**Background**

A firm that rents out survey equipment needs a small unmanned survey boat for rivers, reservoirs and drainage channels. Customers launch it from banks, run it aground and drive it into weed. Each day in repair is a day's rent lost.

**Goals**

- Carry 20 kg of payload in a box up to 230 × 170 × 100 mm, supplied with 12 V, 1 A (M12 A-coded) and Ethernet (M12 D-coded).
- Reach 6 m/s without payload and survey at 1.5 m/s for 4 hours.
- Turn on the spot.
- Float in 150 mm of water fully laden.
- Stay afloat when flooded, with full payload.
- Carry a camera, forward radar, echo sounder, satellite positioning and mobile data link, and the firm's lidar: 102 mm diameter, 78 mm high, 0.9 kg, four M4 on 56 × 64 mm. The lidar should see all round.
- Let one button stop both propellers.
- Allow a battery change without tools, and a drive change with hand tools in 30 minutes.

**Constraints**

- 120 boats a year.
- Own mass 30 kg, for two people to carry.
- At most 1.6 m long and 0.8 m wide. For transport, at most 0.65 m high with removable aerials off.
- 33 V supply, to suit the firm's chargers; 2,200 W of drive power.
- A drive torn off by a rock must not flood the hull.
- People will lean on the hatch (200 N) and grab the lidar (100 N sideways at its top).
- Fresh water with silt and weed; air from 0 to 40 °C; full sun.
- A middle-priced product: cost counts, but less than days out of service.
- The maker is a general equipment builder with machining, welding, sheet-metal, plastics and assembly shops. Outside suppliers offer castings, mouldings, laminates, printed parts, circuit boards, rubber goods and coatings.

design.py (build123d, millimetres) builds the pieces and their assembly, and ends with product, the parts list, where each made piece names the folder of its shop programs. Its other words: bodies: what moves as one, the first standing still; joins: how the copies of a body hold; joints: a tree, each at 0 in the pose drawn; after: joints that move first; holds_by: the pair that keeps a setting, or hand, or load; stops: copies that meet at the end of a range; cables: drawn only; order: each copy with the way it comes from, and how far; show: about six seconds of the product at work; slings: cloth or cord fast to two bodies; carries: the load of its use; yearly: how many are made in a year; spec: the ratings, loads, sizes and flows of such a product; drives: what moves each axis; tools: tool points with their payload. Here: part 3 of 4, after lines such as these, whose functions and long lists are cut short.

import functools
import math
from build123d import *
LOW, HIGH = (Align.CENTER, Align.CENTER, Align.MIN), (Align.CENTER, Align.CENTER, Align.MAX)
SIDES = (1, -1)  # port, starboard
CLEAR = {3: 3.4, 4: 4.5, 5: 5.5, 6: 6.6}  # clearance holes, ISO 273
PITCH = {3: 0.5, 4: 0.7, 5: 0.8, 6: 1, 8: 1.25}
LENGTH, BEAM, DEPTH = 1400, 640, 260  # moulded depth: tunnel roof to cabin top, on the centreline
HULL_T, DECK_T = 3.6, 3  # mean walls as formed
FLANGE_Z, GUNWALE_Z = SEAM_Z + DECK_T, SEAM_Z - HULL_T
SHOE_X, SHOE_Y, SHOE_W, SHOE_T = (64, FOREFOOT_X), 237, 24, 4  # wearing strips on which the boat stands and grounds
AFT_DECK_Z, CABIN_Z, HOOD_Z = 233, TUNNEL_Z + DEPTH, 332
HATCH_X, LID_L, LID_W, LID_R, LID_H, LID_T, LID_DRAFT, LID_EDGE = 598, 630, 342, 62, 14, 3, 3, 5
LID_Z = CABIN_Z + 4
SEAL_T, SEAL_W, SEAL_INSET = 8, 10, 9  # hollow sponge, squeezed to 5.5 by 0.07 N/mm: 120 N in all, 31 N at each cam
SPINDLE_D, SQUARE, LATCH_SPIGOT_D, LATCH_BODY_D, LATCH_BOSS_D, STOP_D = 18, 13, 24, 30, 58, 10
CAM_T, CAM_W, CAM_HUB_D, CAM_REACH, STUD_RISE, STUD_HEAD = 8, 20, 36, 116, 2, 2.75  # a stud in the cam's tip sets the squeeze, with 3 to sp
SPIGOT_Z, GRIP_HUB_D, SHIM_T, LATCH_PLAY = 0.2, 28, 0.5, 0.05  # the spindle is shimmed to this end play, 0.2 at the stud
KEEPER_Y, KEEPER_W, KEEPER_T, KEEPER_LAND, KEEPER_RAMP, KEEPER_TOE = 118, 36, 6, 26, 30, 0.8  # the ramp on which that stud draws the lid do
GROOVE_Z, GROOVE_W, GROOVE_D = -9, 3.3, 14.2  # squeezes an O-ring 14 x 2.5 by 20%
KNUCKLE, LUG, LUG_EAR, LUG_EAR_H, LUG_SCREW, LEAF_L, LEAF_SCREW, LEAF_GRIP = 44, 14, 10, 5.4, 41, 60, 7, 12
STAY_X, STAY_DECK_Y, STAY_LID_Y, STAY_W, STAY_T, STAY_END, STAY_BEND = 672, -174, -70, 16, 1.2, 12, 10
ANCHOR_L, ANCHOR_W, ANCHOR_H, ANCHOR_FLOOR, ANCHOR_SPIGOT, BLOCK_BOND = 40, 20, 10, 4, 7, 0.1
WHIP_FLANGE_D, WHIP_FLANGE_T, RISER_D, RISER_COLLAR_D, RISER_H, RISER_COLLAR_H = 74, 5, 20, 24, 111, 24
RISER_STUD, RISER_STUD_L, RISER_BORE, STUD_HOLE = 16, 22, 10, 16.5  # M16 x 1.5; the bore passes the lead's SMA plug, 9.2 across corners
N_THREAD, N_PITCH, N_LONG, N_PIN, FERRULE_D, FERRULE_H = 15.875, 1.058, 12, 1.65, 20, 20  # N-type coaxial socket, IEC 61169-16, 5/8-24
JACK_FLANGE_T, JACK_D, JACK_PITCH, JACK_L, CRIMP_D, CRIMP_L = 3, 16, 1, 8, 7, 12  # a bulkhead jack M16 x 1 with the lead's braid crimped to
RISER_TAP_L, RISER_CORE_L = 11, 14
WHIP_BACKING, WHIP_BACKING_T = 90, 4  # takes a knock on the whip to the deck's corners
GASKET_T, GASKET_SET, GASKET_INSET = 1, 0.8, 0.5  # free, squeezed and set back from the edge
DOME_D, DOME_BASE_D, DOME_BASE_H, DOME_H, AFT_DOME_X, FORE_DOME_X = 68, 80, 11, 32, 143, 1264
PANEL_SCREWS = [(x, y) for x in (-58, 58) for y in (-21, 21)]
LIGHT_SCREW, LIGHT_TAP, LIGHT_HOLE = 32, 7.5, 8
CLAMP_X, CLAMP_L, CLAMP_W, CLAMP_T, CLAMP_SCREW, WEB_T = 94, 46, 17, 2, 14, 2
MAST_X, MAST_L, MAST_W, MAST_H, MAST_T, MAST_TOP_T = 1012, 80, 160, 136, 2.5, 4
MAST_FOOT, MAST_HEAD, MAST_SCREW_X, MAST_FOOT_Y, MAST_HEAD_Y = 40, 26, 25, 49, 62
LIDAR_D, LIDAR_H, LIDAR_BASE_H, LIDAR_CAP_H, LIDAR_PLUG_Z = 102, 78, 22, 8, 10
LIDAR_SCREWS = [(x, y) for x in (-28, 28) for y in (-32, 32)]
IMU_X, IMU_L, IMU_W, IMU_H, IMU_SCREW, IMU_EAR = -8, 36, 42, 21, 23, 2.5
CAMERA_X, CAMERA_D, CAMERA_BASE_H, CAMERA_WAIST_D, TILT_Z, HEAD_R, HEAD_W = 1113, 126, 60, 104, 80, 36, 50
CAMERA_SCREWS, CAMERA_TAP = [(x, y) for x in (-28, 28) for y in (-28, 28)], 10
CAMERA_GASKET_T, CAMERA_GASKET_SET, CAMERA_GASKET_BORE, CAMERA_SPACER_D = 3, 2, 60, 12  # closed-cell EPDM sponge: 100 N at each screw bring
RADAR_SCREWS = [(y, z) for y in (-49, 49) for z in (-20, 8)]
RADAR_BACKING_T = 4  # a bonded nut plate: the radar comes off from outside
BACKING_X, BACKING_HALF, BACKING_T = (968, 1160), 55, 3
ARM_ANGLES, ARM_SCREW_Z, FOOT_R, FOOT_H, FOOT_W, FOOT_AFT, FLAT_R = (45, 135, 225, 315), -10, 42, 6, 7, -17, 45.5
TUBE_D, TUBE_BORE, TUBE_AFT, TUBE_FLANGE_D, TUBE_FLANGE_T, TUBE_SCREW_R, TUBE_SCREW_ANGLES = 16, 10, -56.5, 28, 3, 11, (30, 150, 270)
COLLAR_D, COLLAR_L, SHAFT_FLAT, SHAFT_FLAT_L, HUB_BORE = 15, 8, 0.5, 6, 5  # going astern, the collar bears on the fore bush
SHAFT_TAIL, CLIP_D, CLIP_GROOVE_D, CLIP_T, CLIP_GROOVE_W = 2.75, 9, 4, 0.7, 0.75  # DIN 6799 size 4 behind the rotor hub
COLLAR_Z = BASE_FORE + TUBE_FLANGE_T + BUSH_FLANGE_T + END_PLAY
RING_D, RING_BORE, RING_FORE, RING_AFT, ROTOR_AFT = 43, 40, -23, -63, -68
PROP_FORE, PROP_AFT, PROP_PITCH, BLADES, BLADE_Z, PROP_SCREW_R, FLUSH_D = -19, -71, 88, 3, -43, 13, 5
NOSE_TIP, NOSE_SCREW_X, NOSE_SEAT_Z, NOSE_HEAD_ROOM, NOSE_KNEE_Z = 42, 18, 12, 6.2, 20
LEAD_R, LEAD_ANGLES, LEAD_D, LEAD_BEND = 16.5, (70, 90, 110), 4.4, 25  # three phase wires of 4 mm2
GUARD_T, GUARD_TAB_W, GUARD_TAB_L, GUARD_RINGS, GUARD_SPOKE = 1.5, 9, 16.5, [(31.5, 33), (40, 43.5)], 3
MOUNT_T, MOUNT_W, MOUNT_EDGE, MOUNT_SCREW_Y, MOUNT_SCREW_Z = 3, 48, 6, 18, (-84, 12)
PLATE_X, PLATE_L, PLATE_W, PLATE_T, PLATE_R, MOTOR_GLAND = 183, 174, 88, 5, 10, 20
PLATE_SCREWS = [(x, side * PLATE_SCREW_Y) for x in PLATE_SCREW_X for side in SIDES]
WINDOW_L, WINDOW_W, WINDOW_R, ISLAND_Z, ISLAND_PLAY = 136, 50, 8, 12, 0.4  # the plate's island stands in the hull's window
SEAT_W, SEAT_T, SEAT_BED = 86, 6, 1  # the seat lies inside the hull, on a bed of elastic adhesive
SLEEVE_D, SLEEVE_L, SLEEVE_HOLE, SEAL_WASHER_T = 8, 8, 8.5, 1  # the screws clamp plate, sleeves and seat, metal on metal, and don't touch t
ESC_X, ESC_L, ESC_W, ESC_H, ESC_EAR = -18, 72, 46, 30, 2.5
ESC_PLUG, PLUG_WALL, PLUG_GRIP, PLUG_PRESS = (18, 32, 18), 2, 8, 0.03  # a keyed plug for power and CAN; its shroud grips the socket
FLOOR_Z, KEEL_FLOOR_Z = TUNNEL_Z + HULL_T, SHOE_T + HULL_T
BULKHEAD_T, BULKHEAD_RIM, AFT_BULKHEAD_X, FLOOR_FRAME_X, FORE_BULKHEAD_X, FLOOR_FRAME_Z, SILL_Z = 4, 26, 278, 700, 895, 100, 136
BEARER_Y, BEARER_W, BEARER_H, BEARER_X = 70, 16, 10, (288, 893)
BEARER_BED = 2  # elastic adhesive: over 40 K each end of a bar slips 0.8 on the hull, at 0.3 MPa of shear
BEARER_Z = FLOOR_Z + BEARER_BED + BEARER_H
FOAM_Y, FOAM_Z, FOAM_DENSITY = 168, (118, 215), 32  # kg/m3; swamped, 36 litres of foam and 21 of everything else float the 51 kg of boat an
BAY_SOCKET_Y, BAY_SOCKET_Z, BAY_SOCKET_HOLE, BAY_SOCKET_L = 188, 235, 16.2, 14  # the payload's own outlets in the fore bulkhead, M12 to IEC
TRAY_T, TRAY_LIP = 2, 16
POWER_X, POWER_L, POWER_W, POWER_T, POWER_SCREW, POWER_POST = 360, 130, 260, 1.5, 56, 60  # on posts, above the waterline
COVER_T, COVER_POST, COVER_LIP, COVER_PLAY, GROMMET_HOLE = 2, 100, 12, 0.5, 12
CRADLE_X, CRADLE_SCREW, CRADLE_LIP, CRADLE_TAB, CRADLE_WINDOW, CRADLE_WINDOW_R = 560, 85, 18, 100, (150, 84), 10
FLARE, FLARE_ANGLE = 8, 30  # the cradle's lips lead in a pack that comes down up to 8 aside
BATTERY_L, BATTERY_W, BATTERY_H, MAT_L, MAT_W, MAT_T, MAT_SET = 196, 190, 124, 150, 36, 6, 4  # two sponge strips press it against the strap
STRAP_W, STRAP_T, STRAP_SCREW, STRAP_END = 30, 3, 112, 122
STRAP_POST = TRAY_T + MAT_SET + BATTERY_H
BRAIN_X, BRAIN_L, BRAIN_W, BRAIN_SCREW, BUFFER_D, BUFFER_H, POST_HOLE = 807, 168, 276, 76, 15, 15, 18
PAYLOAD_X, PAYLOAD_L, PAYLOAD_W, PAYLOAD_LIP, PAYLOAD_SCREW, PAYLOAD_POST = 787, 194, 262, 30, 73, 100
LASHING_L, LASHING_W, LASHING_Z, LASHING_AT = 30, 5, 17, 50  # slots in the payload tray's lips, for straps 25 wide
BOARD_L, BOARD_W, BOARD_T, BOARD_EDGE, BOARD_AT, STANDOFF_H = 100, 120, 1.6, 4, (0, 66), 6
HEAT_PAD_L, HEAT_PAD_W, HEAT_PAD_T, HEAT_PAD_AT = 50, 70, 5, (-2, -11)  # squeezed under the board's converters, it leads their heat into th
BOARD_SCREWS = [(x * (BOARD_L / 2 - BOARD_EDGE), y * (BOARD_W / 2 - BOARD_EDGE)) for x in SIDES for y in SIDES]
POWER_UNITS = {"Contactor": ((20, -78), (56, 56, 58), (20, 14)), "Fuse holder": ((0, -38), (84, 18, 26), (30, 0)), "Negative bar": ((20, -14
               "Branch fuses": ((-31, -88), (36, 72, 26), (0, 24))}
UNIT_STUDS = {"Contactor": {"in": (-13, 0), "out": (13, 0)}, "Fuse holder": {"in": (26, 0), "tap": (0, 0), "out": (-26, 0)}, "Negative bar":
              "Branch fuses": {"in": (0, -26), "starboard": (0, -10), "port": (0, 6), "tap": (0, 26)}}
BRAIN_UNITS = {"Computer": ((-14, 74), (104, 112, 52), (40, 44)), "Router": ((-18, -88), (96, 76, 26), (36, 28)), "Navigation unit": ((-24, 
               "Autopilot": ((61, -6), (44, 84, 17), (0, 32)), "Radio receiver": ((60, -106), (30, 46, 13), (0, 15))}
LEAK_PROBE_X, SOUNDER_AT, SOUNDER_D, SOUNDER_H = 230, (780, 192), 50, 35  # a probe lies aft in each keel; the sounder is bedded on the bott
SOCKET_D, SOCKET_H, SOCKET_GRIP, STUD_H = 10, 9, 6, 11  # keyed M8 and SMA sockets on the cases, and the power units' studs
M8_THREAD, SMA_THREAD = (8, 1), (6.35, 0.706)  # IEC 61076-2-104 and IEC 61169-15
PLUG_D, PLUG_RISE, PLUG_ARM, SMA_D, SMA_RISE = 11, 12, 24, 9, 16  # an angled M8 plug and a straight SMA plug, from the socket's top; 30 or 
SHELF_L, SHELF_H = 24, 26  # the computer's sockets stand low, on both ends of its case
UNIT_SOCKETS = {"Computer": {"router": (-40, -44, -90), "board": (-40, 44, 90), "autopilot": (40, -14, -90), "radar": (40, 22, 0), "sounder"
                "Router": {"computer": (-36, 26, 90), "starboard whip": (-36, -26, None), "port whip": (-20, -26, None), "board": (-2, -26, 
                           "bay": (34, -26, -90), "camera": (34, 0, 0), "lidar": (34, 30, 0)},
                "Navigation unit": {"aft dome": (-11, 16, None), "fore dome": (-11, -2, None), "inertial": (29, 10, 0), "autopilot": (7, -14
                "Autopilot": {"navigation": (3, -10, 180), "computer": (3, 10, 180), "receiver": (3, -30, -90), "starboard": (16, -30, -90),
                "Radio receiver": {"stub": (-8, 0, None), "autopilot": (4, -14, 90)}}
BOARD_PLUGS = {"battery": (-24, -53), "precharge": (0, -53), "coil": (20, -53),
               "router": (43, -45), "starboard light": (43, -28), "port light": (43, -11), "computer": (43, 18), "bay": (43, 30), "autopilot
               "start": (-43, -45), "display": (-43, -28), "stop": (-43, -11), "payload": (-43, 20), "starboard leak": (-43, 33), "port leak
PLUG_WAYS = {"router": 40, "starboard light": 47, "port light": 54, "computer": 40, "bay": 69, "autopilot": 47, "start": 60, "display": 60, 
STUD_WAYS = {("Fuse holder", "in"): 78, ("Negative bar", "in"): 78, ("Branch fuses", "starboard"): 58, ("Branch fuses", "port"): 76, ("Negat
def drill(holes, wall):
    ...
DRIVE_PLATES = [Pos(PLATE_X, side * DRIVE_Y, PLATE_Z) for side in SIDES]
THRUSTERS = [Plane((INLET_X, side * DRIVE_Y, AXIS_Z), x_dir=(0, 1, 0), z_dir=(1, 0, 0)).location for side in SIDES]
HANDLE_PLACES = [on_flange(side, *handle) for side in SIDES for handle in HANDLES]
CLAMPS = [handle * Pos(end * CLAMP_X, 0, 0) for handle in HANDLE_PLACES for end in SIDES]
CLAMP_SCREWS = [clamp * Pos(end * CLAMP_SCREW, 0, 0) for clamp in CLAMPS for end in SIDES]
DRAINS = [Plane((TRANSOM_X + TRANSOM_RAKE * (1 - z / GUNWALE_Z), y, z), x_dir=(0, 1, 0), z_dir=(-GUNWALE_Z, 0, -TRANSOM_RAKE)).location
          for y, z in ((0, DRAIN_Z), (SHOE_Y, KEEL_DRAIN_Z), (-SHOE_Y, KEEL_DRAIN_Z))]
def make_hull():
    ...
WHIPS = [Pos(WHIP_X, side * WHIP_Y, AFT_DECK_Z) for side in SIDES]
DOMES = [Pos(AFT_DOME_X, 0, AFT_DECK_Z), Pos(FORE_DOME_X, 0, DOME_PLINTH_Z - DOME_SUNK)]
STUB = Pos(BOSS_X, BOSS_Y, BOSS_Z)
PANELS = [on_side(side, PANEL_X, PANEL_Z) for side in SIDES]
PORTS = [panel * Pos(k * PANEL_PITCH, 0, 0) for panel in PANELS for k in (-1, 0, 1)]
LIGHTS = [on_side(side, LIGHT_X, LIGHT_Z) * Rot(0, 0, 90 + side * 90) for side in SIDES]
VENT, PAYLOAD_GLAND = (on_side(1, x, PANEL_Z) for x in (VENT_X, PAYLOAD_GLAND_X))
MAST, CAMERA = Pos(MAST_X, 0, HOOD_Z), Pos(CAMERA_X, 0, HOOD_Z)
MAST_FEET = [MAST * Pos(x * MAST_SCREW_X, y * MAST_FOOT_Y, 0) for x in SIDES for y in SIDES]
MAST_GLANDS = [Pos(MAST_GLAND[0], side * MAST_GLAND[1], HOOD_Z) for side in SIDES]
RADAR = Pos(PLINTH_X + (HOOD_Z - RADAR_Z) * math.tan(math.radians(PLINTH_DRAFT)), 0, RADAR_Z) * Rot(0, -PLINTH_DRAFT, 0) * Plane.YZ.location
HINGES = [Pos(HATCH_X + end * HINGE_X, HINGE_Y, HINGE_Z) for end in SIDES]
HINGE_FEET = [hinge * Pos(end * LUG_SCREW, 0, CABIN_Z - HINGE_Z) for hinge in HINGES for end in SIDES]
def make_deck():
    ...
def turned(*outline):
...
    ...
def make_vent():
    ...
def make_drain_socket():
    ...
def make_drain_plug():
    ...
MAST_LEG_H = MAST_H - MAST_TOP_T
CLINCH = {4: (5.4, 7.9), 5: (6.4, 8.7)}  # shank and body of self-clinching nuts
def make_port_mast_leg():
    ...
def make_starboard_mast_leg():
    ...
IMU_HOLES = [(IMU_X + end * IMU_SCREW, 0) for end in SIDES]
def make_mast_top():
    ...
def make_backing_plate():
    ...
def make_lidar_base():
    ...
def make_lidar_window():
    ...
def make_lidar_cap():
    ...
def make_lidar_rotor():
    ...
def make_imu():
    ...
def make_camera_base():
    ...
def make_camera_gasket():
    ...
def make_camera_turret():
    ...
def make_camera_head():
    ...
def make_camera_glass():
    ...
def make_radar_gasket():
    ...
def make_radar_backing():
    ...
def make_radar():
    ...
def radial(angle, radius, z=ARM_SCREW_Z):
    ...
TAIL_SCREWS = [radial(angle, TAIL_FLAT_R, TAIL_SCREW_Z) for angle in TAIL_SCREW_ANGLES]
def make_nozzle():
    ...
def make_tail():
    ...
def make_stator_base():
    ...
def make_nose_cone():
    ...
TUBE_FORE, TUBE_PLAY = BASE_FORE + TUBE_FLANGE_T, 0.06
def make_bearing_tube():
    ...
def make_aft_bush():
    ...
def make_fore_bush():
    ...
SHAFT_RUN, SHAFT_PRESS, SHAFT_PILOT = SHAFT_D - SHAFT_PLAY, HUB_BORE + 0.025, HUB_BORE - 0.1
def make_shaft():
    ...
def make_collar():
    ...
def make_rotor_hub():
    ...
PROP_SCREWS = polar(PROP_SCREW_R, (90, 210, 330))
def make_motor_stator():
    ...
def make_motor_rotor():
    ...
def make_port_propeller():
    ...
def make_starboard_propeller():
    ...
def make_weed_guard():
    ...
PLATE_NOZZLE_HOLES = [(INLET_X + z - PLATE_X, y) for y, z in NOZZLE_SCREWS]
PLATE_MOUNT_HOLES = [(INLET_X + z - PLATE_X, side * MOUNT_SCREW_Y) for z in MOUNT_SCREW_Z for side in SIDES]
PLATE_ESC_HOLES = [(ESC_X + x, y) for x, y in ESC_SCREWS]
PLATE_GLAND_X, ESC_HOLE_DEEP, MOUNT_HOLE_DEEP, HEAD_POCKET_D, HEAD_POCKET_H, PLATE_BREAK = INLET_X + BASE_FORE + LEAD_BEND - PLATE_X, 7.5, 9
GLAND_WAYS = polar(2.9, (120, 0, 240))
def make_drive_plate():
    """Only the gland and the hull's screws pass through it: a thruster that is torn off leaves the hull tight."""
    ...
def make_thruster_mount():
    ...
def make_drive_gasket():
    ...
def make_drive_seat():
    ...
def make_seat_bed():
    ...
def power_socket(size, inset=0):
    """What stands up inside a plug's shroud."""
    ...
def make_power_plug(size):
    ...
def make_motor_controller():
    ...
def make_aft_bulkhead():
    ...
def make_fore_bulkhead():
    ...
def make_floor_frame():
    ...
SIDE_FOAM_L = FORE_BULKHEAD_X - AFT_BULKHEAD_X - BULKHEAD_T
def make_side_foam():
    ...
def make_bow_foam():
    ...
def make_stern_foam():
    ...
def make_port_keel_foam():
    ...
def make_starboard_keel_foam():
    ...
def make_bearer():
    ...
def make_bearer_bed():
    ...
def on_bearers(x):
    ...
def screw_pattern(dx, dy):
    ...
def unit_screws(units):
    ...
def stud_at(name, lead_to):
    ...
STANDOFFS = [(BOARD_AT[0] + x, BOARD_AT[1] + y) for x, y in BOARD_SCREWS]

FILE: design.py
# each grommet's wall (1 fore, -1 aft), y and z
GROMMETS = {**{name: (1 if BOARD_PLUGS[name][0] > 0 else -1, BOARD_AT[1] + BOARD_PLUGS[name][1], z) for name, z in PLUG_WAYS.items()},
            **{stud: (1 if stud[1] == "in" else -1, stud_at(*stud)[1], z) for stud, z in STUD_WAYS.items()}}
POWER_HOLES = [(on_bearers(POWER_SCREW), CLEAR[5]), (unit_screws(POWER_UNITS), CLEAR[4]), (STANDOFFS, 4.2)]
BRAIN_HOLES = [(on_bearers(BRAIN_SCREW), CLEAR[4]), (unit_screws(BRAIN_UNITS), CLEAR[3]), ([(PAYLOAD_X + PAYLOAD_SCREW - BRAIN_X, side * BEARER_Y) for side in SIDES], POST_HOLE)]
COVER_HOLES, CRADLE_HOLES, PAYLOAD_HOLES = ([(on_bearers(x), CLEAR[d])] for x, d in ((POWER_SCREW, 5), (CRADLE_SCREW, 4), (PAYLOAD_SCREW, 6)))


def tray_section(width, lip, flare=0):
    """A channel by its outer corners; its lips may flare out into a lead-in."""
    half = [(width / 2, 0), (width / 2, lip), (width / 2 + flare, lip + flare / math.tan(math.radians(FLARE_ANGLE)))][:3 if flare else 2]
    return [(-x, z) for x, z in half[::-1]] + half


def between_bends(size, thickness):
    """How wide a pan's lip may be, short of the bends that cross it."""
    return size - 4 * thickness - 2


def floor_holes(patterns, thickness):
    drill([(Pos(x, y, thickness), d) for places, d in patterns for x, y in places], thickness)


POWER_SECTION, BRAIN_SECTION = tray_section(POWER_L, POWER_T + COVER_POST - COVER_T / 2), tray_section(BRAIN_W, TRAY_LIP)
COVER_L, COVER_W = (size + 2 * (COVER_T + COVER_PLAY) for size in (POWER_L, POWER_W))
CRADLE_L, CRADLE_W = (size + 2 * TRAY_T + 1 for size in (BATTERY_L, BATTERY_W))
# pans: the section across the boat and its length, the section along it and its width, and the sheet
COVER = (tray_section(COVER_W, COVER_T + COVER_POST + POWER_T), between_bends(COVER_L, COVER_T), tray_section(COVER_L, COVER_LIP), between_bends(COVER_W, COVER_T), COVER_T)
CRADLE = (tray_section(CRADLE_W, CRADLE_LIP, FLARE), between_bends(CRADLE_L, TRAY_T), tray_section(CRADLE_L, CRADLE_LIP, FLARE), CRADLE_TAB, TRAY_T)
PAYLOAD = (tray_section(PAYLOAD_W, PAYLOAD_LIP), between_bends(PAYLOAD_L, TRAY_T), tray_section(PAYLOAD_L, PAYLOAD_LIP), between_bends(PAYLOAD_W, TRAY_T), TRAY_T)


def pan(athwart, length, along, width, thickness):
    add([folded(athwart, thickness, length, Plane.YZ), folded(along, thickness, width)])


def in_wall(end, y, z):
    return Location((end * POWER_L / 2, y, z), (0, end * 90, 0))


def make_power_tray():
    with BuildPart() as tray:
        add(folded(POWER_SECTION, POWER_T, POWER_W))
        floor_holes(POWER_HOLES, POWER_T)
        drill([(in_wall(*at), GROMMET_HOLE) for at in GROMMETS.values()], POWER_T)
    return tray.part


def make_power_cover():
    """Its skirts close the tray's open ends, and its lips shed drips outside the tray's walls."""
    with BuildPart() as cover:
        pan(*COVER)
        floor_holes(COVER_HOLES, COVER_T)
    return cover.part


def make_electronics_tray():
    with BuildPart() as tray:
        add(folded(BRAIN_SECTION, TRAY_T, BRAIN_L, Plane.YZ))
        floor_holes(BRAIN_HOLES, TRAY_T)
    return tray.part


def make_cradle():
    with BuildPart() as cradle:
        pan(*CRADLE)
        floor_holes(CRADLE_HOLES, TRAY_T)
        with BuildSketch():
            RectangleRounded(*CRADLE_WINDOW, CRADLE_WINDOW_R)
        extrude(amount=TRAY_T, mode=Mode.SUBTRACT)
    return cradle.part


def make_payload_tray():
    with BuildPart() as tray:
        pan(*PAYLOAD)
        floor_holes(PAYLOAD_HOLES, TRAY_T)
        with BuildSketch(Plane.XZ, Plane.YZ):
            with Locations(*[(side * LASHING_AT, LASHING_Z) for side in SIDES]):
                SlotOverall(LASHING_L, LASHING_W)
        extrude(amount=PAYLOAD_W, both=True, mode=Mode.SUBTRACT)
    return tray.part


def mat_flat():
    with BuildSketch() as plan:
        RectangleRounded(MAT_L, MAT_W, 4)
    return plan.sketch


def make_battery_mat():
    return flat(mat_flat(), MAT_T)


def strap_flat():
    with BuildSketch() as plan:
        RectangleRounded(2 * STRAP_END, STRAP_W, 8)
        holes([(end * STRAP_SCREW, 0) for end in SIDES], CLEAR[5])
    return plan.sketch


def make_battery_strap():
    return flat(strap_flat(), STRAP_T)


# Electrics

BATTERY_PLUG, BATTERY_PLUG_SIZE = (70, -26, BATTERY_H), (28, 48, 30)  # at the pack's fore end: with 250 of lead it is pulled off and laid on the power cover


def make_battery():
    with BuildPart() as pack:
        Box(BATTERY_L, BATTERY_W, BATTERY_H, align=LOW)
        fillet(pack.edges(), 5)
        with BuildSketch(Plane.YZ):  # carrying handle
            with Locations((0, BATTERY_H)):
                RectangleRounded(100, 56, 10)
                RectangleRounded(84, 42, 5, mode=Mode.SUBTRACT)
        extrude(amount=9, both=True)
        with Locations(BATTERY_PLUG):  # for power and charging
            add(power_socket(BATTERY_PLUG_SIZE))
    return pack.part


def socket_foot(name):
    return SHELF_H if name == "Computer" else BRAIN_UNITS[name][1][2]


def socket_thread(heading):
    return SMA_THREAD if heading is None else M8_THREAD


def unit(name):
    """A cased unit with tapped holes in its underside."""
    _, (length, width, height), pattern = {**POWER_UNITS, **BRAIN_UNITS}[name]
    with BuildPart() as case:
        with BuildSketch():
            RectangleRounded(length, width, 4)
        extrude(amount=12 if name == "Contactor" else height)
        if name == "Contactor":
            Cylinder(width / 2 - 4, height, align=LOW)
        chamfer(case.edges().group_by(Axis.Z)[-1], 1)
        if name == "Computer":  # shelves and fins
            with Locations(*[(end * length / 2, 0, SHELF_H) for end in SIDES]):
                Box(2 * SHELF_L, width, height, align=LOW, mode=Mode.SUBTRACT)
            with Locations(*[(0, y, SHELF_H) for y in range(-48, 49, 8)]):
                Box(length, 4, height, align=LOW, mode=Mode.SUBTRACT)
        if name in POWER_UNITS:  # studs with their nuts
            with Locations(*[(x, y, height) for x, y in UNIT_STUDS[name].values()]):
                Cylinder(6, 6, align=LOW)
                Cylinder(3, STUD_H, align=LOW)
        for x, y, heading in UNIT_SOCKETS.get(name, {}).values():
            with Locations((x, y, socket_foot(name))):
                Cylinder(SOCKET_D / 2, SOCKET_H - SOCKET_GRIP - 1, align=LOW)
                Cylinder(socket_thread(heading)[0] / 2, SOCKET_H, align=LOW)
        with Locations(*screw_pattern(*pattern)):
            Cylinder(2 if name in POWER_UNITS else 1.5, 8, align=LOW, mode=Mode.SUBTRACT)
    return case.part


def make_angled_plug():
    with BuildPart() as plug:
        with Locations((0, 0, -SOCKET_GRIP)):
            Cylinder(PLUG_D / 2, SOCKET_GRIP + PLUG_RISE + PLUG_D / 2, align=LOW)
        with BuildSketch(Plane.YZ):
            with Locations((0, PLUG_RISE)):
                Circle(PLUG_D / 2 - 1)
        extrude(amount=PLUG_ARM)
        Cylinder(M8_THREAD[0] / 2, SOCKET_GRIP, align=HIGH, mode=Mode.SUBTRACT)
    return plug.part


def make_coax_plug():
    bore = SMA_THREAD[0] / 2
    return turned((0, 0), (bore, 0), (bore, -SOCKET_GRIP), (SMA_D / 2, -SOCKET_GRIP), (SMA_D / 2, 2), (CRIMP_D / 2, 2), (CRIMP_D / 2, SMA_RISE), (0, SMA_RISE))


def make_bay_socket(key):
    with BuildPart() as socket:
        add(make_nut(12, 20, 3))
        add(turned((0, -BAY_SOCKET_L), (8, -BAY_SOCKET_L), (8, 0), (7.5, 0), (7.5, 9), (6, 9), (6, 0), (4, 0), (4, 8), (0, 8)))
        with Locations((0, 0, 2)), PolarLocations(2.5, 4, start_angle=45):  # contacts
            Cylinder(0.5, 6, align=LOW, mode=Mode.SUBTRACT)
        with PolarLocations(4, 1, start_angle=key):
            Box(2, 1.5, 8, align=LOW, mode=Mode.SUBTRACT)
    return socket.part


def make_power_board():
    with BuildPart() as board:
        with BuildSketch():
            Rectangle(BOARD_L, BOARD_W)
            holes(BOARD_SCREWS, 3.2)
        extrude(amount=BOARD_T)
    return board.part


def make_thermal_pad():
    with BuildPart() as pad:
        Box(HEAT_PAD_L, HEAT_PAD_W, HEAT_PAD_T, align=LOW)
    return pad.part


def make_leak_probe():
    with BuildPart() as probe:
        Box(30, 18, 9, align=LOW)
        fillet(probe.edges().filter_by(Axis.Z), 3)
    return probe.part


def make_sounder():
    with BuildPart() as sounder:
        Cylinder(SOUNDER_D / 2, SOUNDER_H, align=LOW)
        fillet(sounder.edges().sort_by(Axis.Z)[-1], 5)
    return sounder.part


# Standard parts

def make_button_screw(d, length):
    """ISO 7380."""
    r, high = 0.95 * d, 0.55 * d
    with BuildPart() as screw:
        with BuildSketch(Plane.XZ):
            with BuildLine():
                Polyline((0.4 * d, high), (0, high), (0, -length), (0.38 * d, -length), (d / 2, 0.12 * d - length), (d / 2, 0), (r, 0), (r, 0.08 * d))
                RadiusArc((r, 0.08 * d), (0.4 * d, high), -r)
            make_face()
        revolve(axis=Axis.Z)
        with BuildSketch(Plane.XY.offset(high)):
            RegularPolygon({3: 2, 4: 2.5, 5: 3, 6: 4}[d] / 2, 6, major_radius=False)
        extrude(amount=-0.35 * d, mode=Mode.SUBTRACT)
    return screw.part


def make_tapping_screw(length):
    return turned((0, 2.4), (1.8, 2.4), (2.75, 1.4), (2.75, 0), (1.45, 0), (1.45, 2.3 - length), (0.3, -length), (0, -length))

def make_set_screw():
    return turned((0, 0), (1.5, 0), (1.5, -3.6), (1.1, -4), (0, -4))


def make_thumb_screw(d, collar, high):
    """DIN 464."""
    return turned((0, high), (2 * d, high), (2 * d, collar), (d, collar), (d, 0), (d / 2, 0), (d / 2, -12), (0, -12))


POST_FLATS, POST_TAP = {5: 8, 6: 10}, 14  # a post's stud is as long as it is across flats


def make_post(d, length):
    with BuildPart() as post:
        with BuildSketch():
            RegularPolygon(POST_FLATS[d] / 2, 6, major_radius=False)
        extrude(amount=length)
        Cylinder(d / 2, POST_FLATS[d], align=HIGH)
        with Locations((0, 0, length)):
            Hole(d / 2, POST_TAP)
    return post.part


def make_grommet():
    seat, bore = GROMMET_HOLE / 2, GROMMET_HOLE / 2 - 2
    return turned((bore, 2), (seat + 1.5, 2), (seat + 2, 1.5), (seat + 2, 0), (seat, 0), (seat, -POWER_T), (seat + 0.7, -POWER_T), (seat - 0.5, -POWER_T - 2.5), (bore, -POWER_T - 2.5))


def make_nut(d, flats, high, collar=0):
    with BuildPart() as nut:
        with BuildSketch():
            RegularPolygon(flats / 2, 6, major_radius=False)
        extrude(amount=high)
        if collar:
            Cylinder(0.47 * flats, high + collar, align=LOW)
        Hole(d / 2)
    return nut.part


def make_clinch_nut(d):
    shank, body = CLINCH[d]
    return turned((d / 2, -0.9), (shank / 2, -0.9), (shank / 2, 0), (body / 2, 0), (body / 2, 2), (d / 2, 2))


def make_insert(d, length):
    return turned((d / 2, 0), (d / 2 + 0.5, 0), (d / 2 + 0.5, -length), (d / 2, -length))


def make_gland(d, flats, high, bore, long=8):
    with BuildPart() as gland:
        add(make_nut(bore, flats, 3.5))
        add(turned((bore / 2, -long), (d / 2, -long), (d / 2, 5.5), (0.555 * flats, 5.5), (0.555 * flats, high - 6), (d / 2 - 0.4, high), (bore / 2, high)))
    return gland.part


def make_payload_gland():
    with BuildPart() as gland:
        add(make_gland(16, 19, 25, 10))
        add(turned((0, 8), (5, 8), (5, 25), (6.5, 25), (6.5, 27), (0, 27)))  # its blanking plug
    return gland.part


def make_motor_gland():
    with BuildPart() as gland:
        add(make_gland(MOTOR_GLAND, 24, 24, 13, ISLAND_Z))
        with BuildSketch(Plane.XY.offset(8)):  # its seal has a way for each wire
            Circle(7)
            holes(GLAND_WAYS, LEAD_D)
        extrude(amount=12)
    return gland.part


def make_o_ring(bore, cord):
    with BuildPart() as o_ring:
        Torus((bore + cord) / 2, cord / 2)
    return o_ring.part


def make_clip():
    with BuildPart() as clip:
        add(ring(CLIP_D, CLIP_GROOVE_D, CLIP_T))
        Box(CLIP_D, 3.3, 2 * CLIP_D, align=(Align.MIN, Align.CENTER, Align.CENTER), mode=Mode.SUBTRACT)
    return clip.part


def make_blind_nut():
    shank, body = CLINCH[5]
    return turned((2.5, -0.9), (shank / 2, -0.9), (shank / 2, 0), (body / 2, 0), (body / 2, 2.6), (3.1, 2.6), (3.1, 11.2), (0, 11.2), (0, 10), (2.5, 10))


BUFFER_PLATE = 1.5


def make_buffer_end():
    return turned((0, -10), (2, -10), (2, 0), (BUFFER_D / 2 - 0.3, 0), (BUFFER_D / 2 - 0.3, BUFFER_PLATE), (0, BUFFER_PLATE))


def make_buffer_rubber():
    return turned((0, BUFFER_PLATE), (BUFFER_D / 2, BUFFER_PLATE), (BUFFER_D / 2, BUFFER_H - BUFFER_PLATE), (0, BUFFER_H - BUFFER_PLATE))


# Places

FLIP = Rot(180, 0, 0)
LID = Pos(HATCH_X, 0, LID_Z)
LID_SCREWS = [LID * at for at in SKIRT_HOLES]
CAM_UNDER = CAM_Z - CAM_T
RISER_Z = GASKET_SET + WHIP_FLANGE_T
LIDAR = MAST * Pos(0, 0, MAST_H)
MAST_HEADS = [MAST * Pos(x * MAST_SCREW_X, y * MAST_HEAD_Y, MAST_LEG_H) for x in SIDES for y in SIDES]
PANEL_BOLTS = [panel * Pos(x, y) for panel in PANELS for x, y in PANEL_SCREWS]
RADAR_BOLTS = [RADAR * Pos(x, y) for x, y in RADAR_SCREWS]
LIGHT_BOLTS = [light * Pos(end * LIGHT_SCREW, 0) for light in LIGHTS for end in SIDES]
PLATE_BOLTS = [plate * Pos(x, y) * FLIP for plate in DRIVE_PLATES for x, y in PLATE_SCREWS]
POWER, CRADLE_AT, BRAIN = Pos(POWER_X, 0, BEARER_Z + POWER_POST), Pos(CRADLE_X, 0, BEARER_Z), Pos(BRAIN_X, 0, BEARER_Z + BUFFER_H)
PAYLOAD_AT, COVER_Z = Pos(PAYLOAD_X, 0, BEARER_Z + PAYLOAD_POST), POWER_T + COVER_POST + COVER_T
LEAK_PROBES, SOUNDER = [Pos(LEAK_PROBE_X, side * SHOE_Y, KEEL_FLOOR_Z) for side in SIDES], Pos(*SOUNDER_AT, KEEL_FLOOR_Z)
CARTRIDGES = [hinge * Rot(0, 0, turn) * Pos(KNUCKLE / 2, 0) for hinge in HINGES for turn in (0, 180)]
BUFFERS = [Pos(BRAIN_X + x, y, BEARER_Z) for x, y in on_bearers(BRAIN_SCREW)]
BOARD = POWER * Pos(*BOARD_AT, STANDOFF_H)
BATTERY_Z = BEARER_Z + TRAY_T + MAT_SET
UNITS = {name: tray_at * Pos(*place, sheet) for tray_at, sheet, units in ((POWER, POWER_T, POWER_UNITS), (BRAIN, TRAY_T, BRAIN_UNITS)) for name, (place, _, _) in units.items()}
STAY_ENDS = [Pos(STAY_X, end.X, end.Y) for end in (STAY_DECK, STAY_LID)]
CAMERA_AT = CAMERA * Pos(0, 0, CAMERA_GASKET_SET)
RADAR_AT, *LIGHTS_AT = [place * Pos(0, 0, GASKET_SET) for place in (RADAR, *LIGHTS)]
JACKS = [whip * Pos(0, 0, RISER_Z + RISER_H) for whip in WHIPS]
BAY_SOCKETS = [Location((FORE_BULKHEAD_X, side * BAY_SOCKET_Y, BAY_SOCKET_Z), (0, -90, 0)) for side in SIDES]
DRIVE_PLUGS, BATTERY_PLUG_AT = [plate * Pos(ESC_X, 0, ISLAND_Z + ESC_H) for plate in DRIVE_PLATES], Pos(CRADLE_X, 0, BATTERY_Z) * Pos(BATTERY_PLUG)
UNIT_PLUGS = {(name, lead_to): UNITS[name] * Location((x, y, socket_foot(name) + SOCKET_H), (0, 0, heading or 0)) for name in UNIT_SOCKETS for lead_to, (x, y, heading) in UNIT_SOCKETS[name].items()}
COAX_PLUGS = [(name, lead_to) for name, lead_to in UNIT_PLUGS if UNIT_SOCKETS[name][lead_to][2] is None]
CAM_TIPS = [latch * Pos(0, -CAM_REACH, CAM_Z) for latch in LATCHES]
M3_WASHER, M4_WASHER = 0.5, 0.8  # nylon
INSIDE_DECK = Pos(0, 0, -DECK_T) * FLIP


def copies(piece, places, shift=Location()):
    return [place * shift * piece for place in places]


def up(z):
    return Pos(0, 0, z)


def spots(frames, points, z, turn=Location()):
    return [frame * Pos(x, y, z) * turn for frame in frames for x, y in points]


if __name__ == "__main__":
    m3_nut, m4_nut, m16_nut = make_nut(3, 5.5, 2.4, 1.6), make_nut(4, 7, 3.2, 1.8), make_nut(16, 19, 3)
    m4x16, m4_washer, buffer_end = make_button_screw(4, 16), ring(9, 4.3, M4_WASHER), make_buffer_end()
    clamp, thumb_screw = make_handle_clamp(), make_thumb_screw(5, 7.5, 11.5)
    m3x6, m3x8, m4x8, m4x10, m5x10 = (make_button_screw(*size) for size in ((3, 6), (3, 8), (4, 8), (4, 10), (5, 10)))
    assembly = Compound(children=[
        make_hull(),  # Hull-1
        make_deck(),  # Deck-1
        make_rub_rail(),  # Rub rail-1
        make_bow_fender(),  # Bow fender-1
        *copies(make_corner_fender(), [Location(), up(GUNWALE_Z + FLANGE_Z) * FLIP]),  # Corner fender
        *copies(make_keel_shoe(), [Pos(0, side * SHOE_Y) for side in SIDES]),  # Keel shoe
        Plane.YZ.offset(AFT_BULKHEAD_X).location * make_aft_bulkhead(),  # Aft bulkhead-1
        Plane.YZ.offset(FLOOR_FRAME_X).location * make_floor_frame(),  # Floor frame-1
        Plane.YZ.offset(FORE_BULKHEAD_X).location * make_fore_bulkhead(),  # Fore bulkhead-1
        BAY_SOCKETS[0] * make_bay_socket(0),  # Bay power socket-1
        BAY_SOCKETS[1] * make_bay_socket(90),  # Bay data socket-1
        *copies(m16_nut, BAY_SOCKETS, up(-BULKHEAD_T) * FLIP),  # Bay nut
        *copies(make_bearer_bed(), [Pos(0, side * BEARER_Y, FLOOR_Z) for side in SIDES]),  # Bearer bed
        *copies(make_bearer(), [Pos(0, side * BEARER_Y, FLOOR_Z + BEARER_BED) for side in SIDES]),  # Bearer
        *copies(make_side_foam(), [Location((FORE_BULKHEAD_X - SIDE_FOAM_L / 2, 0, 0), (0, 0, turn)) for turn in (0, 180)]),  # Side foam
        make_port_keel_foam(),  # Port keel foam-1
        make_starboard_keel_foam(),  # Starboard keel foam-1
        make_bow_foam(),  # Bow foam-1
        make_stern_foam(),  # Stern foam-1
        *copies(make_leak_probe(), LEAK_PROBES),  # Leak probe
        SOUNDER * make_sounder(),  # Echo sounder-1
        *copies(make_drain_socket(), DRAINS),  # Drain socket
        *copies(make_drain_plug(), DRAINS),  # Drain plug
        *copies(m16_nut, DRAINS, up(-HULL_T) * FLIP),  # Drain nut

        *copies(make_seat_bed(), DRIVE_PLATES, up(PLATE_T + SLEEVE_L - SEAT_BED)),  # Seat bed
        *copies(make_drive_seat(), DRIVE_PLATES, up(PLATE_T + SLEEVE_L)),  # Drive seat
        *copies(make_drive_gasket(), DRIVE_PLATES, up(PLATE_T)),  # Drive gasket
        *copies(ring(SLEEVE_D, 5.3, SLEEVE_L), spots(DRIVE_PLATES, PLATE_SCREWS, PLATE_T)),  # Drive sleeve
        *copies(make_drive_plate(), DRIVE_PLATES),  # Drive plate
        *copies(ring(10, 5.3, SEAL_WASHER_T), PLATE_BOLTS),  # Sealing washer
        *copies(make_button_screw(5, 20), PLATE_BOLTS, up(SEAL_WASHER_T)),  # Drive screw
        *copies(make_motor_controller(), DRIVE_PLATES, Pos(ESC_X, 0, ISLAND_Z)),  # Motor controller
        *copies(make_power_plug(ESC_PLUG), DRIVE_PLUGS),  # Drive plug
        *copies(m3x8, spots(DRIVE_PLATES, PLATE_ESC_HOLES, ISLAND_Z + ESC_EAR)),  # Controller screw
        *copies(make_motor_gland(), DRIVE_PLATES, Pos(PLATE_GLAND_X, 0, ISLAND_Z)),  # Motor gland
        *copies(make_thruster_mount(), DRIVE_PLATES, up(-MOUNT_T)),  # Thruster mount
        *copies(m5x10, spots(DRIVE_PLATES, PLATE_MOUNT_HOLES, -MOUNT_T, FLIP)),  # Mount screw
        *copies(m4x10, spots(DRIVE_PLATES, PLATE_NOZZLE_HOLES, 0)),  # Nozzle screw
        *copies(make_insert(4, 6), spots(DRIVE_PLATES, PLATE_NOZZLE_HOLES, -MOUNT_T)),  # Nozzle insert
        *copies(make_nozzle(), THRUSTERS),  # Nozzle
        *copies(make_tail(), THRUSTERS),  # Tail
        *copies(make_tapping_screw(9.5), [at * screw for at in THRUSTERS for screw in TAIL_SCREWS]),  # Tail screw
        *copies(make_weed_guard(), THRUSTERS, up(GUARD_T) * Rot(0, 0, ARM_ANGLES[0])),  # Weed guard
        *copies(make_tapping_screw(13), [at * radial(angle, FLAT_R + GUARD_T) for at in THRUSTERS for angle in ARM_ANGLES]),  # Arm screw
        *copies(make_stator_base(), THRUSTERS),  # Stator base
        *copies(make_nose_cone(), THRUSTERS),  # Nose cone
        *copies(make_tapping_screw(16), spots(THRUSTERS, polar(NOSE_SCREW_X, (0, 180)), NOSE_SEAT_Z)),  # Nose screw
        *copies(make_bearing_tube(), THRUSTERS),  # Bearing tube
        *copies(make_tapping_screw(13), spots(THRUSTERS, polar(TUBE_SCREW_R, TUBE_SCREW_ANGLES), TUBE_FORE)),  # Tube screw
        *copies(make_fore_bush(), THRUSTERS, up(TUBE_FORE)),  # Fore bush
        *copies(make_aft_bush(), THRUSTERS, up(TUBE_AFT) * FLIP),  # Aft bush
        *copies(make_motor_stator(), THRUSTERS),  # Motor stator
        *copies(make_motor_rotor(), THRUSTERS),  # Motor rotor
        *copies(make_rotor_hub(), THRUSTERS),  # Rotor hub
        *copies(make_shaft(), THRUSTERS),  # Shaft
        *copies(make_clip(), THRUSTERS, up(ROTOR_AFT - CLIP_T)),  # Shaft clip
        *copies(make_collar(), THRUSTERS, up(COLLAR_Z)),  # Collar
        *copies(make_set_screw(), THRUSTERS, radial(-90, SHAFT_RUN / 2 - SHAFT_FLAT + 4, COLLAR_Z + COLLAR_L / 2)),  # Set screw
        THRUSTERS[0] * make_port_propeller(),  # Port propeller-1
        THRUSTERS[1] * make_starboard_propeller(),  # Starboard propeller-1
        *copies(m3x8, spots(THRUSTERS, PROP_SCREWS, PROP_AFT, FLIP)),  # Propeller screw

        *copies(make_post(5, POWER_POST), spots([POWER], on_bearers(POWER_SCREW), -POWER_POST)),  # Power post
        POWER * make_power_tray(),  # Power tray-1
        *copies(make_grommet(), [POWER * in_wall(*at) for at in GROMMETS.values()]),  # Grommet
        UNITS["Contactor"] * unit("Contactor"),  # Contactor-1
        UNITS["Fuse holder"] * unit("Fuse holder"),  # Fuse holder-1
        UNITS["Negative bar"] * unit("Negative bar"),  # Negative bar-1
        UNITS["Branch fuses"] * unit("Branch fuses"),  # Branch fuses-1
        *copies(m4x8, spots([POWER], unit_screws(POWER_UNITS), 0, FLIP)),  # Power unit screw
        *copies(ring(4.2, 3, STANDOFF_H), spots([POWER], STANDOFFS, 0)),  # Standoff
        BOARD * Pos(*HEAT_PAD_AT, POWER_T - STANDOFF_H) * make_thermal_pad(),  # Thermal pad-1
        BOARD * make_power_board(),  # Power board-1
        *copies(m3x6, spots([BOARD], BOARD_SCREWS, BOARD_T)),  # Board screw
        *copies(make_post(5, COVER_POST), spots([POWER], on_bearers(POWER_SCREW), POWER_T)),  # Cover post
        POWER * up(COVER_Z) * FLIP * make_power_cover(),  # Power cover-1
        *copies(thumb_screw, spots([POWER], on_bearers(POWER_SCREW), COVER_Z)),  # Cover screw
        CRADLE_AT * make_cradle(),  # Cradle-1
        *copies(m4x10, spots([CRADLE_AT], on_bearers(CRADLE_SCREW), TRAY_T)),  # Tray screw
        *copies(make_battery_mat(), spots([CRADLE_AT], [(0, side * BEARER_Y) for side in SIDES], TRAY_T)),  # Battery mat
        Pos(CRADLE_X, 0, BATTERY_Z) * make_battery(),  # Battery-1
        BATTERY_PLUG_AT * make_power_plug(BATTERY_PLUG_SIZE),  # Battery plug-1
        *copies(make_post(5, STRAP_POST), spots([CRADLE_AT], on_bearers(STRAP_SCREW), 0)),  # Strap post
        *copies(make_battery_strap(), spots([CRADLE_AT], [(0, side * BEARER_Y) for side in SIDES], STRAP_POST)),  # Battery strap
        *copies(thumb_screw, spots([CRADLE_AT], on_bearers(STRAP_SCREW), STRAP_POST + STRAP_T)),  # Thumb screw
        *copies(buffer_end, BUFFERS),  # Buffer foot
        *copies(make_buffer_rubber(), BUFFERS),  # Buffer rubber
        *copies(buffer_end, BUFFERS, up(BUFFER_H) * FLIP),  # Buffer head
        BRAIN * make_electronics_tray(),  # Electronics tray-1
        *copies(m4_nut, BUFFERS, up(BUFFER_H + TRAY_T)),  # Buffer nut
        UNITS["Computer"] * unit("Computer"),  # Computer-1
        UNITS["Router"] * unit("Router"),  # Router-1
        UNITS["Navigation unit"] * unit("Navigation unit"),  # Navigation unit-1
        UNITS["Autopilot"] * unit("Autopilot"),  # Autopilot-1
        UNITS["Radio receiver"] * unit("Radio receiver"),  # Radio receiver-1
        *copies(m3x8, spots([BRAIN], unit_screws(BRAIN_UNITS), 0, FLIP)),  # Electronics screw
        *copies(make_angled_plug(), [at for end, at in UNIT_PLUGS.items() if end not in COAX_PLUGS]),  # Angled plug
        *copies(make_coax_plug(), [UNIT_PLUGS[end] for end in COAX_PLUGS]),  # Coax plug
        *copies(make_post(6, PAYLOAD_POST), spots([PAYLOAD_AT], on_bearers(PAYLOAD_SCREW), -PAYLOAD_POST)),  # Payload post
        PAYLOAD_AT * make_payload_tray(),  # Payload tray-1
        *copies(make_button_screw(6, 12), spots([PAYLOAD_AT], on_bearers(PAYLOAD_SCREW), TRAY_T)),  # Payload screw

        *copies(make_whip_gasket(), WHIPS),  # Whip gasket
        *copies(make_whip_flange(), WHIPS, up(GASKET_SET)),  # Whip flange
        *copies(make_whip_riser(), WHIPS, up(RISER_Z)),  # Whip riser
        *copies(make_o_ring(13.2, 1.8), WHIPS, up(RISER_Z - RISER_RELIEF / 2)),  # Riser O-ring
        *copies(make_whip_backing(), WHIPS, INSIDE_DECK),  # Whip backing
        *copies(make_nut(16, 24, 8), WHIPS, INSIDE_DECK * up(WHIP_BACKING_T)),  # Riser nut
        *copies(make_antenna_jack(), JACKS),  # Antenna jack
        *copies(make_whip_ferrule(), JACKS, up(JACK_FLANGE_T)),  # Whip ferrule
        *copies(make_whip(), JACKS, up(JACK_FLANGE_T + FERRULE_H)),  # Whip
        *copies(make_dome_base(), DOMES),  # Dome base
        *copies(make_dome(), DOMES, up(DOME_BASE_H)),  # Dome
        STUB * make_stub_antenna(),  # Stub antenna-1
        VENT * make_vent(),  # Vent-1
        PAYLOAD_GLAND * make_payload_gland(),  # Payload gland-1
        PAYLOAD_GLAND * INSIDE_DECK * m16_nut,  # Payload gland nut-1
        *copies(make_gland(12, 15, 22, 6.5), MAST_GLANDS),  # Mast gland
        *copies(ring(24, 13, 2.5), [*DOMES, STUB], INSIDE_DECK),  # Antenna washer
        *copies(make_nut(12, 18, 6), [*DOMES, STUB], INSIDE_DECK * up(2.5)),  # Antenna nut
        *copies(make_nut(12, 17, 5), [*MAST_GLANDS, VENT], INSIDE_DECK),  # Gland nut
        *copies(make_panel_gasket(), PANELS),  # Panel gasket
        *copies(make_side_panel(), PANELS, up(GASKET_SET)),  # Side panel
        *copies(m4_washer, PANEL_BOLTS, up(PANEL_FACE)),  # Panel washer
        *copies(m4x16, PANEL_BOLTS, up(PANEL_FACE + M4_WASHER)),  # Panel screw
        *copies(m4_nut, PANEL_BOLTS, INSIDE_DECK),  # Panel nut
        PORTS[0] * up(PANEL_FACE) * make_push_button(),  # Start key-1
        PORTS[1] * up(PANEL_FACE) * make_display(),  # Display-1
        PORTS[2] * up(PANEL_FACE) * make_push_button(),  # Stop button-1
        PORTS[3] * up(PANEL_FACE) * make_socket("Charge socket"),  # Charge socket-1
        PORTS[4] * up(PANEL_FACE) * make_socket("Payload socket"),  # Payload socket-1
        PORTS[5] * up(PANEL_FACE) * make_socket("Data socket"),  # Data socket-1
        *copies(make_socket_cap(), PORTS[3:], up(PANEL_FACE)),  # Socket cap
        *copies(make_nut(22, 25, 3), PORTS, INSIDE_DECK),  # Barrel nut
        *copies(make_light_gasket(), LIGHTS),  # Light gasket
        *copies(make_light_housing(), LIGHTS_AT),  # Light housing
        LIGHTS_AT[0] * make_light_lens(),  # Red lens-1
        LIGHTS_AT[1] * make_light_lens(),  # Green lens-1
        *copies(m4x10, LIGHT_BOLTS, INSIDE_DECK),  # Light screw

        *copies(make_handle(), HANDLE_PLACES),  # Handle
        *copies(clamp, CLAMPS, up(WEB_T)),  # Handle clamp
        *copies(clamp, CLAMPS, up(GUNWALE_Z - FLANGE_Z - CLAMP_T)),  # Handle clamp
        *copies(make_button_screw(4, 25), CLAMP_SCREWS, up(WEB_T + CLAMP_T)),  # Handle screw
        *copies(m4_nut, CLAMP_SCREWS, up(GUNWALE_Z - FLANGE_Z - CLAMP_T) * FLIP),  # Handle nut

        up(HOOD_Z - DECK_T - BACKING_T) * make_backing_plate(),  # Backing plate-1
        *copies(make_blind_nut(), MAST_FEET, up(-BACKING_T) * INSIDE_DECK),  # Backing nut
        MAST * make_port_mast_leg(),  # Port mast leg-1
        MAST * make_starboard_mast_leg(),  # Starboard mast leg-1
        *copies(make_clinch_nut(4), MAST_HEADS, up(-MAST_T) * FLIP),  # Leg nut
        *copies(make_button_screw(5, 16), MAST_FEET, up(MAST_T)),  # Mast foot screw
        MAST * up(MAST_LEG_H) * make_mast_top(),  # Mast top-1
        *copies(m4x10, MAST_HEADS, up(MAST_TOP_T)),  # Mast top screw
        LIDAR * make_lidar_base(),  # Lidar base-1
        LIDAR * up(LIDAR_BASE_H) * make_lidar_window(),  # Lidar window-1
        LIDAR * up(LIDAR_H - LIDAR_CAP_H) * make_lidar_cap(),  # Lidar cap-1
        LIDAR * up(LIDAR_BASE_H + 0.2) * make_lidar_rotor(),  # Lidar rotor-1
        *copies(m4x10, spots([LIDAR], LIDAR_SCREWS, -MAST_TOP_T, FLIP)),  # Lidar screw
        LIDAR * Pos(IMU_X, 0, -MAST_TOP_T) * make_imu(),  # Inertial unit-1
        *copies(m3x6, spots([LIDAR], IMU_HOLES, -MAST_TOP_T - IMU_EAR, FLIP)),  # Inertial unit screw
        CAMERA * make_camera_gasket(),  # Camera gasket-1
        *copies(ring(CAMERA_SPACER_D, 4.3, CAMERA_GASKET_SET), spots([CAMERA], CAMERA_SCREWS, 0)),  # Camera spacer
        CAMERA_AT * make_camera_base(),  # Camera base-1
        CAMERA_AT * make_camera_turret(),  # Camera turret-1
        CAMERA_AT * up(TILT_Z) * make_camera_head(),  # Camera head-1
        CAMERA_AT * Location((HEAD_R - 6, 0, TILT_Z), (0, 90, 0)) * make_camera_glass(),  # Camera glass-1
        *copies(m4x16, spots([CAMERA], CAMERA_SCREWS, -BACKING_T, INSIDE_DECK)),  # Camera screw
        RADAR * make_radar_gasket(),  # Radar gasket-1
        RADAR_AT * make_radar(),  # Radar-1
        *copies(m4_washer, RADAR_BOLTS, up(GASKET_SET + 3)),  # Radar washer
        *copies(make_button_screw(4, 12), RADAR_BOLTS, up(GASKET_SET + 3 + M4_WASHER)),  # Radar screw
        RADAR * up(-DECK_T - RADAR_BACKING_T) * make_radar_backing(),  # Radar backing-1

        LID * make_lid(),  # Lid-1
        LID * up(LINER_Z) * make_lid_liner(),  # Lid liner-1
        LID * up(LID_H - LID_T - SEAL_T) * make_lid_seal(),  # Lid seal-1
        *copies(make_hinge_block(), HINGES),  # Hinge block
        *copies(make_insert(3, 4), HINGE_FEET, FLIP),  # Block insert
        *copies(ring(7, 3.2, M3_WASHER), HINGE_FEET, INSIDE_DECK),  # Block washer
        *copies(m3x8, HINGE_FEET, INSIDE_DECK * up(M3_WASHER)),  # Block screw
        *copies(make_hinge_leaf(), HINGES),  # Hinge leaf
        *copies(make_button_screw(3, 20), LID_SCREWS, up(LEAF_GRIP)),  # Leaf screw
        *copies(m3_nut, LID_SCREWS, up(-LID_T) * FLIP),  # Leaf nut
        *copies(make_hinge_cartridge(), CARTRIDGES),  # Hinge cartridge
        *copies(make_hinge_pin(), CARTRIDGES),  # Hinge pin
        *copies(make_latch_boss(), LATCHES),  # Latch boss
        *copies(make_latch_handle(), LATCHES),  # Latch handle

        *copies(ring(GRIP_HUB_D, SPINDLE_D, SHIM_T), LATCHES, up(SPIGOT_Z)),  # Handle shim
        *copies(ring(CAM_HUB_D, SPINDLE_D, SHIM_T), LATCHES, up(CAM_Z)),  # Cam shim
        *copies(make_o_ring(14, 2.5), LATCHES, up(GROOVE_Z + GROOVE_W / 2)),  # Latch O-ring
        *copies(make_insert(5, 8), LATCHES, up(CAM_UNDER + 0.4) * FLIP),  # Latch insert
        *copies(make_latch_cam(), LATCHES, up(CAM_UNDER)),  # Latch cam
        *copies(make_button_screw(5, 16), CAM_TIPS, up(STUD_RISE)),  # Cam stud
        *copies(make_nut(5, 8, 2.5), CAM_TIPS, up(-CAM_T) * FLIP),  # Cam nut
        *copies(make_latch_keeper(), LATCHES, Pos(0, -KEEPER_Y, KEEPER_Z)),  # Latch keeper
        *copies(ring(20, 5.3, 1.5), LATCHES, up(CAM_UNDER) * FLIP),  # Latch washer
        *copies(m5x10, LATCHES, up(CAM_UNDER - 1.5) * FLIP),  # Latch screw
        *copies(make_stay_anchor(), STAY_ENDS),  # Stay anchor
        *copies(make_nut(4, 7, 3.2), STAY_ENDS, up(ANCHOR_FLOOR)),  # Stay nut
        Pos(STAY_X, 0, 0) * make_hatch_stay(),  # Hatch stay-1
        *copies(ring(12, 4.3, 1), STAY_ENDS, up(-STAY_T) * FLIP),  # Stay washer
        *copies(m4x10, STAY_ENDS, up(-STAY_T - 1) * FLIP),  # Stay screw
    ])


# Product

def n(name, *numbers):
    """Copies of a piece by their numbers."""
    return [f"{name}-{k}" for k in numbers]


def run(name, count, block=0):
    """The block-th set of count copies."""
    return n(name, *range(block * count + 1, (block + 1) * count + 1))


def point(place, x=0, y=0, z=0):
    return tuple(round(v, 2) for v in (place * Pos(x, y, z)).position)


def put(names, coming=(0, 0, 1), travel=40):
    return {"put": [names] if isinstance(names, str) else names, "from": list(coming), "travel": travel}


def through_hatch(names, lift, along, aside=0):
    """Down through the hatch, along under its rim, and down or up into place."""
    return {"put": names, "path": [move for move in ([0, 0, lift], [along, 0, 0], [0, aside, 0], [0, 0, DEPTH]) if any(move)]}


def pour(*names):
    return [{"put": [name], "in_place": "poured"} for name in names]


def first(*names):
    return {"put": list(names)}


def group(name, steps, coming, travel):
    return [{"group": name, "steps": steps}, put("@" + name, coming, travel)]


def made(name, material, finish, **more):
    return {name: {"folder": name.lower().replace(" ", "_"), "material": material, "finish": finish, **more}}


def bought(name, sold_as, material, finish, grams, *threads, **more):
    return {name: {"bought": sold_as, "material": material, "finish": finish, "grams": grams, **({"threads": list(threads)} if threads else {}), **more}}


def standard(size, *names, finish="stainless steel"):
    return {name: {"bought": size, "finish": finish} for name in names}


def thread(male, d, pitch, z0, z1, x=0, y=0):
    return {"male": male, "d": d, "pitch": pitch, "from": [x, y, z0], "to": [x, y, z1]}


def cased(name, sold_as, finish, grams):
    d = 4 if name in POWER_UNITS else 3
    return bought(name, sold_as, "PA6-GF30 V0" if name in POWER_UNITS else "aluminium", finish, grams,
                  *[thread(False, d, PITCH[d], 0, 8, x, y) for x, y in screw_pattern(*{**POWER_UNITS, **BRAIN_UNITS}[name][2])],
                  *[thread(True, *socket_thread(heading), top, top - SOCKET_GRIP - 1, x, y) for x, y, heading in UNIT_SOCKETS.get(name, {}).values() for top in [socket_foot(name) + SOCKET_H]])


def foam(name, litres):
    return bought(name, f"two-part pouring resin that rises to a rigid closed-cell flotation foam of {FOAM_DENSITY} kg/m3, by the litre", "polyurethane resin", "#e3d9a8 plastic", round(litres * FOAM_DENSITY))


def post(name, d, length, grams):
    return bought(name, f"male-female hexagon standoff M{d} x {length} + {POST_FLATS[d]}, {POST_FLATS[d]} across flats, aluminium", "aluminium", "aluminium", grams,
                  thread(True, d, PITCH[d], 0, -POST_FLATS[d]), thread(False, d, PITCH[d], length, length - POST_TAP))


UP, DOWN, FORE, AFT, PORT, STARBOARD = (0, 0, 1), (0, 0, -1), (1, 0, 0), (-1, 0, 0), (0, 1, 0), (0, -1, 0)
BLACK, ANODISED, SHEET, BAR, A4 = "black plastic", "#1b1b1d anodised", "aluminium 5052-H32", "aluminium 6061-T6", "stainless steel 316"
PALE = "#eeebe5 plastic"
MOTOR = "frameless brushless outrunner motor 3534, 220 KV, potted for flooded running, 33 V 1100 W"
BED, M16_NUT = "elastic MS polymer adhesive, by the cartridge", "nickel-plated lock nut M16 x 1.5, 19 across flats"
LIDAR_UNIT, CAMERA_UNIT = "16-line lidar with scan motor, 12 V 9 W, IP67", "dome camera with pan and tilt motors, 12 V 6 W, IP66"
WHIP_UNIT, DOME_UNIT = "glass-fibre whip antenna 4G/5G with N plug", "multi-band GNSS antenna, M12 stud with base seal, IP67"
LIGHT_UNIT, HINGE_UNIT = "LED side light 12 V 1 W, IP67", "torque hinge insert 8 x 14 with a 5 mm shaft, 1 N m both ways, stainless"
THUMB_SCREW, FENDER = "knurled thumb screw M5 x 12, with collar and locking patch, head 20 x 11.5", "U fender strip 22 x 18 for a 12 to 13 mm edge, by the metre"
BUFFER_UNIT, BUTTON_UNIT = "rubber buffer mount 15 x 15 with two studs M4 x 10", "panel push button 22 mm, latching, flush, 5 A, IP67"
DRAIN_UNIT, BARREL = "transom drain M16 x 1.5 with screw plug and seals", thread(True, 22, 1, 0, -16)

PIECES = {
    **made("Hull", "ABS", BLACK), **made("Keel shoe", "ABS", BLACK), **made("Deck", "ASA", "#f5cf0a plastic"), **made("Lid", "ASA", PALE), **made("Lid liner", "ASA", PALE),
    **made("Aft bulkhead", "ABS", "light grey plastic"), **made("Fore bulkhead", "ABS", "light grey plastic"), **made("Floor frame", "ABS", "light grey plastic"),
    **made("Bearer", BAR, "aluminium"),
    **made("Drive seat", SHEET, "aluminium"), **made("Drive gasket", "foam", "black foam"), **made("Drive plate", BAR, ANODISED, threads=[thread(False, MOTOR_GLAND, 1.5, ISLAND_Z, 0, PLATE_GLAND_X)]),
    **made("Thruster mount", SHEET, ANODISED), **made("Tail", "PA12", BLACK),
    **made("Nozzle", "PA6-GF30", BLACK), **made("Stator base", "PA12", BLACK), **made("Nose cone", "PA12", BLACK), **made("Weed guard", A4, "stainless steel"),
    **made("Port propeller", "PA12", "dark grey plastic"), **made("Starboard propeller", "PA12", "dark grey plastic"),
    **made("Bearing tube", BAR, "anodised aluminium"), **made("Rotor hub", A4, "stainless steel"), **made("Collar", A4, "stainless steel"), **made("Shaft", A4, "stainless steel"),
    **made("Fore bush", "phenolic laminate", "#7a4a22 plastic"), **made("Aft bush", "phenolic laminate", "#7a4a22 plastic"),
    **made("Power tray", SHEET, "aluminium"), **made("Electronics tray", SHEET, "aluminium"), **made("Cradle", SHEET, "aluminium"), **made("Battery strap", SHEET, "aluminium"),
    **made("Power cover", "ABS V0", "light grey plastic"), **made("Payload tray", SHEET, "aluminium"), **made("Battery mat", "foam", "black foam"), **made("Power board", "FR4", "green"),
    **made("Whip gasket", "rubber EPDM", "black rubber"), **made("Whip flange", BAR, ANODISED), **made("Whip backing", SHEET, "aluminium"),
    **made("Light gasket", "rubber EPDM", "black rubber"), **made("Camera gasket", "foam", "black foam"), **made("Radar gasket", "rubber EPDM", "black rubber"),
    **made("Whip riser", BAR, ANODISED, threads=[thread(True, RISER_STUD, 1.5, -RISER_RELIEF, -RISER_STUD_L), thread(False, JACK_D, JACK_PITCH, RISER_H, RISER_H - RISER_TAP_L)]),
    **made("Side panel", SHEET, ANODISED), **made("Panel gasket", "rubber EPDM", "black rubber"), **made("Handle clamp", SHEET, ANODISED),
    **made("Backing plate", SHEET, "aluminium"), **made("Radar backing", SHEET, "aluminium"),
    **made("Port mast leg", SHEET, ANODISED), **made("Starboard mast leg", SHEET, ANODISED), **made("Mast top", SHEET, ANODISED),
    **made("Hinge block", "PA12", PALE), **made("Hinge leaf", "PA12", PALE), **made("Latch boss", "PA12", PALE),
    **made("Latch handle", "PA12", PALE), **made("Latch cam", SHEET, "aluminium", threads=[thread(False, 5, 0.8, 0, CAM_T, 0, -CAM_REACH)]),
    **made("Latch keeper", "PA12", PALE), **made("Stay anchor", "PA12", PALE),

    **foam("Side foam", 5.2), **foam("Port keel foam", 4.3), **foam("Starboard keel foam", 4.5), **foam("Bow foam", 14.6), **foam("Stern foam", 2),
    **bought("Bearer bed", BED, "rubber", "grey rubber", 27), **bought("Seat bed", BED, "rubber", "grey rubber", 11),
    **bought("Rub rail", "U edge trim 14 x 13 for a 6 to 7 mm edge, by the metre", "rubber EPDM", "black rubber", 480),
    **bought("Bow fender", FENDER, "rubber EPDM", "black rubber", 130), **bought("Corner fender", FENDER, "rubber EPDM", "black rubber", 22),
